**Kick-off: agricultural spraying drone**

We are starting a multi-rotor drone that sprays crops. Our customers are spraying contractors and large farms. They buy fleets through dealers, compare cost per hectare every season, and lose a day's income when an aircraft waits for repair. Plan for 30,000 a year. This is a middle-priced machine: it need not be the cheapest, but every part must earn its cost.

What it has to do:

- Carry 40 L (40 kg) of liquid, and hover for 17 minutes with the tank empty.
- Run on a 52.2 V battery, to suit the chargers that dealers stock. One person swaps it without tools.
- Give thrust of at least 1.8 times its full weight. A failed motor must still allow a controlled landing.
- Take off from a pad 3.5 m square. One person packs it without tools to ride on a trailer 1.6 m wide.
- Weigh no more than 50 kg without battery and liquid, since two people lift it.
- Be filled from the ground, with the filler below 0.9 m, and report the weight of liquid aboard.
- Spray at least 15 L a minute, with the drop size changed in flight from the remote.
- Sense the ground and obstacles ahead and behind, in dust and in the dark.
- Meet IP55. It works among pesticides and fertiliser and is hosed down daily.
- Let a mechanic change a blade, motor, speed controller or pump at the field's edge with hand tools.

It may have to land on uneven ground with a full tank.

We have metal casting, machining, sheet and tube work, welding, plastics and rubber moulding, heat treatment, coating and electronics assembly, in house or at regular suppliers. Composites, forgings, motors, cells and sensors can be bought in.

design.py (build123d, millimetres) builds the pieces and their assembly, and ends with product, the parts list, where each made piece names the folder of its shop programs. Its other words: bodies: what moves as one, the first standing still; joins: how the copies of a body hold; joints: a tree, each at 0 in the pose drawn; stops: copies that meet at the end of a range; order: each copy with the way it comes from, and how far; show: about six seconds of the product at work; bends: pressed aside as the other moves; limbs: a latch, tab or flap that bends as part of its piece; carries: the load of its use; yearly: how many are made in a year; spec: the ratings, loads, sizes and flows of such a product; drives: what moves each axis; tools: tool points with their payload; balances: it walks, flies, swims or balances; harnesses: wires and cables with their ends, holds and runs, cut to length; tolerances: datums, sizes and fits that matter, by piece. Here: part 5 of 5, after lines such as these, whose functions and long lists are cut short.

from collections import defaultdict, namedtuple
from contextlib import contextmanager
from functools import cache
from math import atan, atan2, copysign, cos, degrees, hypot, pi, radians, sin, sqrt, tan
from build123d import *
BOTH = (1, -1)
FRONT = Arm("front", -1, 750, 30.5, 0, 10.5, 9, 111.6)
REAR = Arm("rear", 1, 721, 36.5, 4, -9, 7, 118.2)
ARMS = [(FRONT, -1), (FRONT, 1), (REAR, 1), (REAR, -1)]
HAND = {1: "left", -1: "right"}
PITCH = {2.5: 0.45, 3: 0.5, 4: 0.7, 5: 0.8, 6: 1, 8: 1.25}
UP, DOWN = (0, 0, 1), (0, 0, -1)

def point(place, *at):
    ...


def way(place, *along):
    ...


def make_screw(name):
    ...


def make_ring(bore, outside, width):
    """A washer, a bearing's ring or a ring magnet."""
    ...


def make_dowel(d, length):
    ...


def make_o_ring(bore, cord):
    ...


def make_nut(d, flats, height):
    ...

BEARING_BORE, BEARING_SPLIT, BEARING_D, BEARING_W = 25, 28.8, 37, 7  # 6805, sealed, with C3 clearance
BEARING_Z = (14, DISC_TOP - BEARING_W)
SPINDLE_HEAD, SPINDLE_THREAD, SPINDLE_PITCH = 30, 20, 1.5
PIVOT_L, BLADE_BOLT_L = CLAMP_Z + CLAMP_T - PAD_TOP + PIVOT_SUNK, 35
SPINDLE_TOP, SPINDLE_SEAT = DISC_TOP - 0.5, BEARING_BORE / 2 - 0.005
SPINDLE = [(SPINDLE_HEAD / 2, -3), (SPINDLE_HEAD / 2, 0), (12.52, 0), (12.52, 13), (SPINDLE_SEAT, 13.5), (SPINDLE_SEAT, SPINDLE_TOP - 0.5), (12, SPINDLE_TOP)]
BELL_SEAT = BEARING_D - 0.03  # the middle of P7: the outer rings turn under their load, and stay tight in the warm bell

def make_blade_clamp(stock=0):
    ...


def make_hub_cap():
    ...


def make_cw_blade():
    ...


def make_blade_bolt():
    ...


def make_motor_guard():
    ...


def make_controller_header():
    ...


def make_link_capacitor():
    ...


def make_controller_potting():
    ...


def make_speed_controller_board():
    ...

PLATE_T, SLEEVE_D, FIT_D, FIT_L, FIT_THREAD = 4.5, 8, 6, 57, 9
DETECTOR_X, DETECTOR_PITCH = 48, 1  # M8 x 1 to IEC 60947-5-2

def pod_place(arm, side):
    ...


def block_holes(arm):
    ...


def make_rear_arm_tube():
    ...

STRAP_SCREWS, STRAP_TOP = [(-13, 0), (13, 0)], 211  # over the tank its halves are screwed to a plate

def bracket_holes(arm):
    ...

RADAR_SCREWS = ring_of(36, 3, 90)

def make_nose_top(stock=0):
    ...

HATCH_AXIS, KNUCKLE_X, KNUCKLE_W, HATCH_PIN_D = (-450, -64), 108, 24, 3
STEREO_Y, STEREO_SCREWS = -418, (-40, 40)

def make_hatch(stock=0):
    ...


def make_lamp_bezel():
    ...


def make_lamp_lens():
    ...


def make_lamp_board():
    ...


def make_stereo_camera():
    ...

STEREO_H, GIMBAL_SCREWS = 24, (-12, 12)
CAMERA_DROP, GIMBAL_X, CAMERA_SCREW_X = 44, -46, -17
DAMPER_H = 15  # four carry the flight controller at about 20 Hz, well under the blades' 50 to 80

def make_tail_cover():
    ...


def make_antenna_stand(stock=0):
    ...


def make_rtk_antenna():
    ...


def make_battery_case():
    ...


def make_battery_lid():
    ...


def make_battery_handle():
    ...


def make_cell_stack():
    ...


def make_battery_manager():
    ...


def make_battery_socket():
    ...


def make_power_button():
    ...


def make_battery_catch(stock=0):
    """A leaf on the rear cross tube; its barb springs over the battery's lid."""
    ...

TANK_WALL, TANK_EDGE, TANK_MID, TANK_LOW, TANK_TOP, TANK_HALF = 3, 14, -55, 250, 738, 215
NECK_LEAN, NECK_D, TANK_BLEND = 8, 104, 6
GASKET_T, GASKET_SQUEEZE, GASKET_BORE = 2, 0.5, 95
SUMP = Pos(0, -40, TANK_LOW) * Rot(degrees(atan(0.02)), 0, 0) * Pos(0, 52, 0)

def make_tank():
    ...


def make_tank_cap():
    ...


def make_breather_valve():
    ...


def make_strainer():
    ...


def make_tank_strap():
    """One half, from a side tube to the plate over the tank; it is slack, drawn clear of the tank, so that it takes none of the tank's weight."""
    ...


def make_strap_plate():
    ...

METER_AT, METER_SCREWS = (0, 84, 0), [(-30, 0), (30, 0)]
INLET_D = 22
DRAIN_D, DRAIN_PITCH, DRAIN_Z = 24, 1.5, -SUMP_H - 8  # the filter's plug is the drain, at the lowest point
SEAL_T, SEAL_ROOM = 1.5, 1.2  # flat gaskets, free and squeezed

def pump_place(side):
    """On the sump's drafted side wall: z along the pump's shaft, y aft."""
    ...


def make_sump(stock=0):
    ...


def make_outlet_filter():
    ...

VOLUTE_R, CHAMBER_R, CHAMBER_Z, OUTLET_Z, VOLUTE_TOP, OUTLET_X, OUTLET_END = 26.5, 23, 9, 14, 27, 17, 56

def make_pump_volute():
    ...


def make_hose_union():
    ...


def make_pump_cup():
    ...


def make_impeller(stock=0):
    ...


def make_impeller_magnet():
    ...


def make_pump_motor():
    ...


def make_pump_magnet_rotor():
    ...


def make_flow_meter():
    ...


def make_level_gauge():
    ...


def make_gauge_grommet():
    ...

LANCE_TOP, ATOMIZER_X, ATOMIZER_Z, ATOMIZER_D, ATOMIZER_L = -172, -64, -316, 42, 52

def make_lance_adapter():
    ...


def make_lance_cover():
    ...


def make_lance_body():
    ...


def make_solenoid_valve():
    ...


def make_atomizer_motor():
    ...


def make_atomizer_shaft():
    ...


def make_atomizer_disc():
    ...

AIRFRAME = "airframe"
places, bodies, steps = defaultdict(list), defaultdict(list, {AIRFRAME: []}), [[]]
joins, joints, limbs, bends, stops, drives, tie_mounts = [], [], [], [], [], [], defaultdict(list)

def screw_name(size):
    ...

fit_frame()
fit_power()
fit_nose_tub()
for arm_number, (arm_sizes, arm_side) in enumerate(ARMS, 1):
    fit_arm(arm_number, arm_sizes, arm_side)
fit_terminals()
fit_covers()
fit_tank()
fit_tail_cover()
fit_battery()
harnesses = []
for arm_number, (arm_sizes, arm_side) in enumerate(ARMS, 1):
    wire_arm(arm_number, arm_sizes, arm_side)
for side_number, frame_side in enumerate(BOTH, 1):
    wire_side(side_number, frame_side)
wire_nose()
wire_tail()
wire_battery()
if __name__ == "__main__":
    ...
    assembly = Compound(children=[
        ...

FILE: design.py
        *[at * make_blade_clamp() for at in places["Blade clamp"]],  # Blade clamp
        *[at * make_blade_bolt() for at in places["Blade bolt"]],  # Blade bolt
        *[at * make_hub_cap() for at in places["Hub cap"]],  # Hub cap
        *[at * make_cw_blade() for at in places["CW blade"]],  # CW blade
        *[at * make_speed_controller_board() for at in places["Speed controller board"]],  # Speed controller board
        *[at * make_controller_header() for at in places["Controller header"]],  # Controller header
        *[at * make_link_capacitor() for at in places["Link capacitor"]],  # Link capacitor
        *[at * make_controller_potting() for at in places["Controller potting"]],  # Controller potting
        *[at * make_motor_guard() for at in places["Motor guard"]],  # Motor guard
        *[at * make_rear_arm_tube() for at in places["Rear arm tube"]],  # Rear arm tube
        *[at * make_lance_adapter() for at in places["Lance adapter"]],  # Lance adapter
        *[at * make_lance_body() for at in places["Lance body"]],  # Lance body
        *[at * make_solenoid_valve() for at in places["Solenoid valve"]],  # Solenoid valve
        *[at * make_atomizer_motor() for at in places["Atomizer motor"]],  # Atomizer motor
        *[at * make_atomizer_shaft() for at in places["Atomizer shaft"]],  # Atomizer shaft
        *[at * make_lance_cover() for at in places["Lance cover"]],  # Lance cover
        *[at * make_atomizer_disc() for at in places["Atomizer disc"]],  # Atomizer disc
        places["Nose top"][0] * make_nose_top(),  # Nose top-1
        *[at * make_stereo_camera() for at in places["Stereo camera"]],  # Stereo camera
        places["Hatch"][0] * make_hatch(),  # Hatch-1
        *[at * make_lamp_bezel() for at in places["Lamp bezel"]],  # Lamp bezel
        *[at * make_lamp_lens() for at in places["Lamp lens"]],  # Lamp lens
        *[at * make_lamp_board() for at in places["Lamp board"]],  # Lamp board
        *[at * make_dowel(HATCH_PIN_D, 32) for at in places["Hatch pin"]],  # Hatch pin
        *[at * make_antenna_stand() for at in places["Antenna stand"]],  # Antenna stand
        *[at * make_rtk_antenna() for at in places["RTK antenna"]],  # RTK antenna
        places["Tank"][0] * make_tank(),  # Tank-1
        places["Sump"][0] * make_sump(),  # Sump-1

        places["Drain gasket"][0] * make_ring(DRAIN_D, DRAIN_D + 7, SEAL_T),  # Drain gasket-1
        places["Outlet filter"][0] * make_outlet_filter(),  # Outlet filter-1
        places["Gauge grommet"][0] * make_gauge_grommet(),  # Gauge grommet-1
        places["Level gauge"][0] * make_level_gauge(),  # Level gauge-1
        places["Flow meter"][0] * make_flow_meter(),  # Flow meter-1
        *[at * make_pump_volute() for at in places["Pump volute"]],  # Pump volute
        *[at * make_o_ring(47, 2) for at in places["Pump seal"]],  # Pump seal
        *[at * make_dowel(4, 50) for at in places["Pump spindle"]],  # Pump spindle
        *[at * make_ring(4.2, 8, 1) for at in places["Wear washer"]],  # Wear washer
        *[at * make_impeller() for at in places["Impeller"]],  # Impeller
        *[at * make_impeller_magnet() for at in places["Impeller magnet"]],  # Impeller magnet
        *[at * make_pump_cup() for at in places["Pump cup"]],  # Pump cup
        *[at * make_pump_motor() for at in places["Pump motor"]],  # Pump motor
        *[at * make_pump_magnet_rotor() for at in places["Pump magnet rotor"]],  # Pump magnet rotor
        *[at * make_hose_union() for at in places["Hose union"]],  # Hose union
        *[at * make_ring(INLET_D, INLET_D + 6, SEAL_T) for at in places["Pump gasket"]],  # Pump gasket
        *[at * make_nut(4, 7, 3.2) for at in places["Pump nut"]],  # Pump nut
        places["Strainer"][0] * make_strainer(),  # Strainer-1
        *[at * make_ring(GASKET_BORE, NECK_D, GASKET_T + GASKET_SQUEEZE) for at in places["Cap gasket"]],  # Cap gasket
        places["Tank cap"][0] * make_tank_cap(),  # Tank cap-1
        places["Breather valve"][0] * make_breather_valve(),  # Breather valve-1
        *[at * make_tank_strap() for at in places["Tank strap"]],  # Tank strap
        places["Strap plate"][0] * make_strap_plate(),  # Strap plate-1
        places["Tail cover"][0] * make_tail_cover(),  # Tail cover-1
        places["Battery case"][0] * make_battery_case(),  # Battery case-1
        places["Cell stack"][0] * make_cell_stack(),  # Cell stack-1
        places["Battery manager"][0] * make_battery_manager(),  # Battery manager-1
        places["Battery socket"][0] * make_battery_socket(),  # Battery socket-1
        places["Battery lid"][0] * make_battery_lid(),  # Battery lid-1
        places["Battery handle"][0] * make_battery_handle(),  # Battery handle-1
        *[at * make_ring(4.3, 12, SEAL_T) for at in places["Sealing washer"]],  # Sealing washer
        places["Power button"][0] * make_power_button(),  # Power button-1
        places["Button nut"][0] * make_nut(16, 19, 3),  # Button nut-1
        places["Battery catch"][0] * make_battery_catch(),  # Battery catch-1
        *[at * make_screw("ISO7380 M3x6") for at in places["Button screw M3x6, nylon patch"]],  # Button screw M3x6, nylon patch
        *[at * make_screw("ISO7380 M3x8") for at in places["Button screw M3x8, nylon patch"]],  # Button screw M3x8, nylon patch
        *[at * make_screw("ISO7380 M4x8") for at in places["Button screw M4x8, nylon patch"]],  # Button screw M4x8, nylon patch
        *[at * make_screw("ISO7380 M4x10") for at in places["Button screw M4x10, nylon patch"]],  # Button screw M4x10, nylon patch
        *[at * make_screw("ISO7380 M4x12") for at in places["Button screw M4x12, nylon patch"]],  # Button screw M4x12, nylon patch
        *[at * make_screw("ISO7380 M5x8") for at in places["Button screw M5x8, nylon patch"]],  # Button screw M5x8, nylon patch
        *[at * make_screw("ISO7380 M5x40") for at in places["Button screw M5x40, nylon patch"]],  # Button screw M5x40, nylon patch
        *[at * make_screw("ISO4762 M3x30") for at in places["Cap screw M3x30, thread lock"]],  # Cap screw M3x30, thread lock
        *[at * make_screw("ISO4762 M4x20") for at in places["Cap screw M4x20, thread lock"]],  # Cap screw M4x20, thread lock
        *[at * make_screw("ISO4762 M4x35") for at in places["Cap screw M4x35, thread lock"]],  # Cap screw M4x35, thread lock
        *[at * make_screw("ISO4762 M6x12") for at in places["Cap screw M6x12, thread lock"]],  # Cap screw M6x12, thread lock
        *[at * make_screw("ISO4762 M6x16") for at in places["Cap screw M6x16, thread lock"]],  # Cap screw M6x16, thread lock
        *[at * make_screw("TAPPING 2.9x6.5") for at in places["Tapping screw 2.9x6.5"]],  # Tapping screw 2.9x6.5
        *[at * make_screw("TAPPING 2.9x9.5") for at in places["Tapping screw 2.9x9.5"]],  # Tapping screw 2.9x9.5
        *[at * make_screw("TAPPING 2.9x16") for at in places["Tapping screw 2.9x16"]],  # Tapping screw 2.9x16
        *[at * make_screw("TAPPING 4.2x9.5") for at in places["Tapping screw 4.2x9.5"]],  # Tapping screw 4.2x9.5
        *[at * make_screw("TAPPING 4.2x13") for at in places["Tapping screw 4.2x13"]],  # Tapping screw 4.2x13
        *[at * make_screw("TAPPING 4.2x19") for at in places["Tapping screw 4.2x19"]],  # Tapping screw 4.2x19
    ])


def made(material, finish, *names, **more):
    return {name: {"folder": name.lower().replace(" ", "_"), "material": material, "finish": finish, **more} for name in names}


def bought(name, material, finish, grams, *threads):
    return {"bought": name, "material": material, "finish": finish, "grams": grams, **({"threads": threads} if threads else {})}


def thread(male, d, pitch, z0, z1, at=(0, 0)):
    return {"male": male, "d": d, "pitch": pitch, "from": [*at, z0], "to": [*at, z1]}


def side_thread(d, start, finish):
    return {"male": False, "d": d, "pitch": PITCH[d], "from": start, "to": finish}


def bolt_pattern(bores, mirror):
    """The holes for a corner's fitted bolts are made in one bushed jig."""
    spots = [Vector(bore.at) + Vector(bore.along) * 3 for bore in bores]
    return {"features": [{"at": [sign * size for sign, size in zip(mirror, spot)], "position": 0.05} for spot in spots]}


SCREWS = ["ISO7380 M3x6", "ISO7380 M3x8", "ISO7380 M4x8", "ISO7380 M4x10", "ISO7380 M4x12", "ISO7380 M5x8", "ISO7380 M5x40", "ISO4762 M3x30", "ISO4762 M4x20", "ISO4762 M4x35", "ISO4762 M6x12",
          "ISO4762 M6x16", "TAPPING 2.9x6.5", "TAPPING 2.9x9.5", "TAPPING 2.9x16", "TAPPING 4.2x9.5", "TAPPING 4.2x13", "TAPPING 4.2x19"]
COAT, BLACK, GREY, SLATE, WHITE, PALE = "#25272b paint", "#27282b plastic", "#8d939c plastic", "#4b4f57 plastic", "#e9e7e0 plastic", "#dde2ea plastic"
CORNERS = [f"{arm.name.title()} {HAND[side]}" for arm, side in ARMS]
MOTOR = "frameless outrunner motor 10033, 48 rpm/V, 52 V 4000 W, sensorless"
PUMP_MOTOR = "brushless pump motor 52 V 120 W with Hall sensors, CAN driver and magnet coupling"
ATOMIZER_MOTOR = "sealed brushless atomizer motor 52 V 100 W with Hall sensors and CAN driver"
GIMBAL_MOTOR = "gimbal motor 2804, 12 V 5 W, with magnetic encoder and CAN driver"

STOWAGE = {name: value for fold in joints for name, value in fold.get("after", {}).items()}
SPRAYING = {"camera tilt": 60, "left pump": 1440, "right pump": 1440, "atomizer 3": -1800, "atomizer 4": -1800,
            **{name: value + (1080 if int(name[-1]) % 2 else -1080) for name, value in STOWAGE.items() if "rotor" in name}}

product = {
    "name": "Agricultural spraying drone with eight coaxial rotors",
    "yearly": 30000,
    "pieces": {
        **made("aluminium 6061-T6", COAT, "Left side tube", "Right side tube", "Cross tube", "Skid", "Front crossbar", "Rear crossbar"),
        **made("aluminium 6061-T6", "aluminium", "Bearing spacer"),
        **made("aluminium 7075-T6", COAT, "Lance adapter", threads=[thread(True, SPINDLE_THREAD, SPINDLE_PITCH, -12, -3)]),
        **made("aluminium 7075-T6", "aluminium", "Motor spindle", threads=[thread(False, SPINDLE_THREAD, SPINDLE_PITCH, SPINDLE_TOP, SPINDLE_TOP - 15)]),
        **made("aluminium A380", COAT, *(f"{corner} {piece}" for corner in CORNERS for piece in ("hinge block", "leg bracket")),
               "Arm root", "Latch lever", "Upper motor mount", "Lower motor mount", "Motor base", "Motor bell", "Blade clamp", "Finned case"),
        **made("aluminium 5052-H32", COAT, "Case lid", "Avionics deck"),
        **made("bolt steel 23MnB4", "zinc steel", "Hinge pin"),
        **made("stainless steel 304", "stainless steel", "Latch shaft"),
        **made("copper", "copper", "Plus bus bar", "Minus bus bar"),
        **made("PA6-GF30", PALE, "CCW blade", "CW blade"),
        **made("PA6-GF30", BLACK, "Arm clip", "Tee body", "Tee cover", "Battery guide", "Battery catch", "Tank guide", "Harness post", "Radar hanger", "Gimbal bracket", "Lance body", "Lance cover"),
        **made("PA6-GF30 V0", BLACK, "Power tray"),
        **made("PA6", BLACK, "Motor guard", "Latch collar"),
        **made("TPU", BLACK, "Hub cap", "Case grommet", "Tube bush"),
        **made("rubber EPDM", "black rubber", "Arm bung"),
        **made("foam", "black rubber", "Head gasket"),
        **made("ASA", GREY, "Nose top", "Nose tub", "Hatch", "Tail cover", "Radome", "Antenna stand"),
        **made("ASA", SLATE, "Radar base", "Cable cover", "Lamp bezel"),
        **made("PC-ABS V0", BLACK, "Battery case", "Battery handle", "Contact well"),
        **made("PC-ABS V0", GREY, "Battery lid"),
        **made("PC", "clear", "Light cover"),
        **made("HDPE", WHITE, "Tank"),
        **made("HDPE", BLACK, "Sump"),
        **made("PP-GF30", BLACK, "Pump volute"),
        **made("PP", SLATE, "Tank cap"),
        **made("PP", WHITE, "Strainer"),
        **made("PPS-GF40", BLACK, "Pump cup", "Impeller", "Atomizer disc"),
        **made("FR4", "green", "Speed controller board", "Flight controller board", "Nose board", "Tail board", "Lamp board"),
        "Front arm tube": bought("roll-wrapped carbon fibre tube 50 x 46 x 664, drilled", "carbon fibre", "#34363a plastic", 310),
        "Rear arm tube": bought("roll-wrapped carbon fibre tube 50 x 46 x 635, drilled", "carbon fibre", "#34363a plastic", 297),
        "Stator": bought(MOTOR, "electrical steel M270-35A", "copper", 760),
        "Magnet ring": bought(MOTOR, "steel", COAT, 390),
        "Bearing outer ring": {"bought": "BEARING 6805"},
        "Bearing inner ring": {"bought": "BEARING 6805"},
        "Spindle plug": bought("flanged screw plug M20x1.5, hexagon socket, with thread lock", "aluminium", "aluminium", 15, thread(True, SPINDLE_THREAD, SPINDLE_PITCH, 0, -12)),
        "Blade bolt": bought("low-head flange screw M8 x 35, A4-80, with thread lock", "stainless steel", "blackened steel", 19, thread(True, 8, PITCH[8], -18, -BLADE_BOLT_L)),
        "Pivot bush": bought("hardened and ground bush 8.2 x 14 x 23", "stainless steel 420", "stainless steel", 18),
        "Blade washer": bought("acetal thrust washer 14 x 38 x 1", "acetal (POM)", WHITE, 1.4),
        "Friction ring": bought("rubber spring ring 18 x 26 x 10.4, 50 Shore A", "rubber EPDM", "black rubber", 3.2),
        "Corner bolt": bought("fitted shoulder screw 6 x 57, M5, class 12.9, zinc flake, with thread lock", "steel", "zinc steel", 16, thread(True, 5, PITCH[5], -FIT_L, -FIT_L - FIT_THREAD)),
        "Bolt sleeve": bought("knurled press-in sleeve 6 x 8 x 50", "stainless steel", "stainless steel", 8.4),
        "Hinge bush": bought("flanged plain bush 10 x 12 x 9, PTFE-lined bronze", "phosphor bronze", "bronze", 4.5),
        "Hinge washer": bought("washer ISO 7093 M6", "stainless steel", "stainless steel", 3),
        "Latch pin": bought("hardened dowel pin ISO 8734 6 x 35", "stainless steel 420", "stainless steel", 7.7),
        "Latch bolt": bought("hardened setting bolt M6 x 12, ball-faced head", "steel", "zinc steel", 5, thread(True, 6, PITCH[6], 0, -12)),
        "Latch nut": {"bought": "ISO4035 M6", "finish": "stainless steel"},
        "Clip buffer": bought("rubber buffer 12 x 13, 70 Shore A, stud M4 x 10", "rubber NR", "black rubber", 3, thread(True, 4, PITCH[4], 0, -10)),
        "Hatch pin": bought("hinge pin 3 x 32 with knurled ends", "stainless steel", "stainless steel", 1.8),
        "Clinch nut": {"bought": "CLINCH M5", "finish": "stainless steel"},
        "Set screw": {"bought": "ISO4026 M3x12", "finish": "stainless steel"},
        "E-clip": {"bought": "DIN6799 6", "finish": "stainless steel"},
        "Antenna nut": {"bought": "ISO4035 M8", "finish": "stainless steel"},
        "Terminal nut": {"bought": "ISO4032 M5", "finish": "stainless steel"},
        "Pump nut": {"bought": "ISO4032 M4", "finish": "stainless steel"},
        "Damper nut": {"bought": "ISO4032 M3", "finish": "stainless steel"},
        "Detector nut": bought("lock nut M8 x 1, 13 across flats", "brass", "stainless steel", 3, thread(False, 8, DETECTOR_PITCH, 0, 4)),
        "Avionics damper": bought("silicone gel mount 9 x 15, M3 stud and socket", "silicone", "grey rubber", 2.5, thread(True, 3, PITCH[3], 0, -6), thread(False, 3, PITCH[3], DAMPER_H, DAMPER_H - 8)),
        "Terminal cap": bought("insulating cap for M5 terminals", "rubber EPDM", "black rubber", 0.4),
        "Vent membrane": bought("self-adhesive vent membrane 8 mm, IP67", "PET", WHITE, 0.03),
        "Controller header": bought("sealed board header, five 4 mm bullet sockets 60 A (100 A for 10 s) and a 6-pin M8 socket", "PBT-GF30", BLACK, 28),
        "Link capacitor": bought("low-ESR electrolytic capacitor 560 uF 80 V, 12.5 x 40, 135 C, leads formed", "aluminium", COAT, 8),
        **{name: bought("soft clear polyurethane potting compound, 40 Shore A", "rubber PU", "clear", grams) for name, grams in (("Controller potting", 70), ("Nose potting", 150), ("Tail potting", 150))},
        "Supply fuse": bought("sealed holder with 5 x 20 ceramic fuse 15 A 125 V DC, with leads", "PA66", BLACK, 9),
        "Data plug": bought("sealed three-pole blade plug for the battery's CAN contacts, with lead", "PBT-GF30", BLACK, 4),
        "Sealing washer": bought("sealing washer 4.3 x 12, EPDM-faced", "stainless steel", "stainless steel", 0.8),
        "Tie mount": bought("self-adhesive cable tie mount 10 x 10", "PA66", BLACK, 0.2),
        "Deck spacer": bought("spacer 4.4 x 14 x 5", "aluminium", "aluminium", 2),
        "Arm detector": bought("inductive proximity sensor M8 x 1, flush, factor 1 (1.5 mm on aluminium), PNP, 12 V, with lead", "stainless steel", BLACK, 6, thread(True, 8, DETECTOR_PITCH, 8, -5)),
        "Load cell": bought("beam load cell 50 kg with amplifier, 12 V, with lead", "aluminium", "aluminium", 25),
        "Radar sensor": bought("phased-array radar sensor 24 GHz, 52 V 18 W, CAN", "aluminium", "aluminium", 480, *(thread(False, 4, PITCH[4], 0, 10, at) for at in RADAR_SCREWS)),
        "Stereo camera": bought("sealed camera module, 106 degree lens, power over coax", "PC", "#101114 plastic", 8),
        "Stereo bar": bought("sealed stereo camera, 120 mm base, power over coax", "aluminium", COAT, 110, *(thread(False, 3, PITCH[3], 0, -8, (x, 0)) for x in STEREO_SCREWS),
                             *(thread(False, 3, PITCH[3], -STEREO_H, 8 - STEREO_H, (x, 0)) for x in GIMBAL_SCREWS)),
        "FPV camera": bought("sealed UHD camera, power over coax", "PC", BLACK, 65, side_thread(3, (CAMERA_SCREW_X, 21, 0), (CAMERA_SCREW_X, 4.5, 0))),
        "Gimbal motor": bought(GIMBAL_MOTOR, "aluminium", COAT, 28, *(thread(False, 3, PITCH[3], 0, 7, (side * 9, 0)) for side in BOTH)),
        "Gimbal rotor": bought(GIMBAL_MOTOR, "aluminium", COAT, 18),
        "Link antenna": bought("panel-mount dipole antenna 2.4 and 5.8 GHz", "ABS", BLACK, 20, thread(True, 8, PITCH[8], 0, 8)),
        "RTK antenna": bought("helical multi-band GNSS antenna", "ASA", GREY, 30, side_thread(3, (-17.4, 0, -4.5), (-10, 0, -4.5))),
        "Radio module": bought("video link, vision and dual RTK receiver module, 52 V 15 W", "aluminium", COAT, 150),
        "Power terminal": bought("two-pole stud terminal block M5, 150 A (300 A for 10 s)", "PBT-GF30", BLACK, 40, *(thread(True, 5, PITCH[5], 10, 20, (0, side * 12)) for side in BOTH)),
        "Thermal pad": bought("self-adhesive thermal pad 79 x 46 x 1.5, 6 W/mK", "silicone", "grey rubber", 14),
        "Lamp lens": bought("LED collimator lens 20 mm", "acrylic", "clear", 4),
        "Cap gasket": bought("flat gasket 95 x 104 x 2.5", "rubber FKM", "black rubber", 6.5),
        "Breather valve": bought("umbrella valve 20 mm, opens at 2 mbar", "rubber FKM", "black rubber", 0.7),
        "Tank strap": bought("polyester webbing strap 20 x 2 with screw-on end plates", "PET", BLACK, 20),
        "Strap plate": bought("plate 44 x 20 x 4 with two M3 threads", "aluminium", "aluminium", 9, *(thread(False, 3, PITCH[3], STRAP_TOP - 2, STRAP_TOP - 6, at) for at in STRAP_SCREWS)),
        "Gauge grommet": bought("tank grommet 11 x 16, for a 3 mm wall", "rubber FKM", "black rubber", 2),
        "Outlet filter": bought("screw-in suction filter M24 x 1.5, 50 mesh", "PP", BLACK, 14, thread(True, DRAIN_D, DRAIN_PITCH, 0, 12)),
        "Drain gasket": bought("flat gasket 24 x 31 x 1.5", "rubber FKM", "black rubber", 0.8),
        "Pump gasket": bought("flat gasket 22 x 28 x 1.5", "rubber FKM", "black rubber", 0.6),
        "Hose union": bought("push-in reducing union 10 to 8 mm with collet clips and FKM seals", "PP", BLACK, 6),
        "Pump seal": {"bought": "ORING 47x2", "material": "rubber FKM"},
        "Pump spindle": bought("ceramic shaft 4 x 50", "ceramic", WHITE, 2.4),
        "Wear washer": bought("ceramic thrust washer 4 x 8 x 1", "ceramic", WHITE, 0.2),
        "Impeller magnet": bought("four-pole ferrite ring magnet 22 x 10 x 15, bore with a flat", "ferrite", SLATE, 22),
        "Pump motor": bought(PUMP_MOTOR, "aluminium", COAT, 270),
        "Pump magnet rotor": bought(PUMP_MOTOR, "steel", "steel", 110),
        "Flow meter": bought("two-channel electromagnetic flow meter, 12 V, CAN", "PP", BLACK, 260, *(thread(False, 4, PITCH[4], 0, 10, at) for at in METER_SCREWS)),
        "Level gauge": bought("push-in optical level switch, 12 V, with barb and lead", "PP", BLACK, 12),
        "Solenoid valve": bought("solenoid valve 12 V 4 W, 6 mm bore, normally closed", "PP", BLACK, 75),
        "Atomizer motor": bought(ATOMIZER_MOTOR, "aluminium", COAT, 170),
        "Atomizer shaft": bought(ATOMIZER_MOTOR, "stainless steel", "stainless steel", 11, thread(False, 3, PITCH[3], -ATOMIZER_L - 7, 1 - ATOMIZER_L)),
        "Cell stack": bought("lithium-ion battery, 14 pouch cells in series, 52.2 V 37 Ah", "lithium-ion", "aluminium", 12600),
        "Battery manager": bought("14S protection and management unit with CAN, solid-state switch 450 A (900 A for 10 s) with pre-charge, fuse and thermistor", "aluminium", COAT, 450),
        "Battery socket": bought("two-pole blade socket 30 x 4, 400 A (800 A for 10 s), with floating contacts and three data contacts", "PBT-GF30", BLACK, 260),
        "Power button": bought("sealed push button 16 mm", "stainless steel", "stainless steel", 12, thread(True, 16, 1, 0, -16)),
        "Button nut": bought("panel nut M16 x 1, 19 across flats", "brass", "stainless steel", 3, thread(False, 16, 1, 0, 3)),
        **{screw_name(size): {"bought": size, "finish": "stainless steel"} for size in SCREWS},
    },
    "bodies": dict(bodies),
    "joins": joins,
    "joints": sorted(joints, key=lambda j: (j["on"] != AIRFRAME) + ("rotor" in j["on"])),
    "limbs": limbs,
    "bends": bends,
    "stops": stops,
    "drives": drives,
    "balances": True,
    "tools": [{"on": "Tank-1", "at": [0, TANK_MID, 500], "payload_kg": 40}],
    "carries": [{"on": ["Tank-1"], "newtons": 392}],
    "tolerances": {
        "Motor spindle": {"features": [{"at": [SPINDLE_SEAT, 0, 30], "size": [-0.01, 0.005], "ra": 0.8}, {"at": [SPINDLE[2][0], 0, 6], "size": [0, 0.02]}]},
        **{f"{corner} hinge block": bolt_pattern([bore for bore in block_holes(arm) if bore.d == FIT_D], (1, 1, side)) for corner, (arm, side) in zip(CORNERS, ARMS)},
        **{f"{corner} leg bracket": bolt_pattern(bracket_holes(arm)[2:], (side, 1, 1)) for corner, (arm, side) in zip(CORNERS, ARMS)},
        "Motor base": {"features": [{"at": [BEARING_BORE / 2, 0, 6], "size": "H7"}]},
        "Motor bell": {"features": [{"at": [BELL_SEAT / 2, 0, z + BEARING_W / 2], "size": [-0.012, 0.013], "ra": 0.8} for z in BEARING_Z]},
    },
    "harnesses": harnesses,
    "order": steps[0],
    "show": [{"move": SPRAYING, "seconds": 4, "steady": True},
             {"move": {name: value for name, value in STOWAGE.items() if "hook" in name}, "seconds": 0.2},
             {"move": {name: value for name, value in STOWAGE.items() if "blade" in name or "latch" in name}, "seconds": 0.8},
             {"move": {"fold 1": FRONT.fold, "fold 2": FRONT.fold, "camera tilt": 0}, "seconds": 1},
             {"move": {"fold 3": REAR.fold, "fold 4": REAR.fold}, "seconds": 1}],
    "spec": {"grams": 59500, "size": [None, None, 820], "volts": 52.2, "watts": 6400, "run_hours": 0.28, "ip": 55, "use": "outdoor, wet", "rpm": 2500,
             "loads": [{"on": f"Upper motor mount-{k}", "newtons": 490, "way": way(pod_place(*ARMS[k - 1]), *UP)} for k in (2, 3)],  # full thrust of a pair of rotors
             "flows": [{"of": "water", "in": point(SUMP, 0, 0, 20), "out": point(SUMP * pump_place(side), OUTLET_X, OUTLET_END - 2, OUTLET_Z), "bore": 5} for side in BOTH]},
}
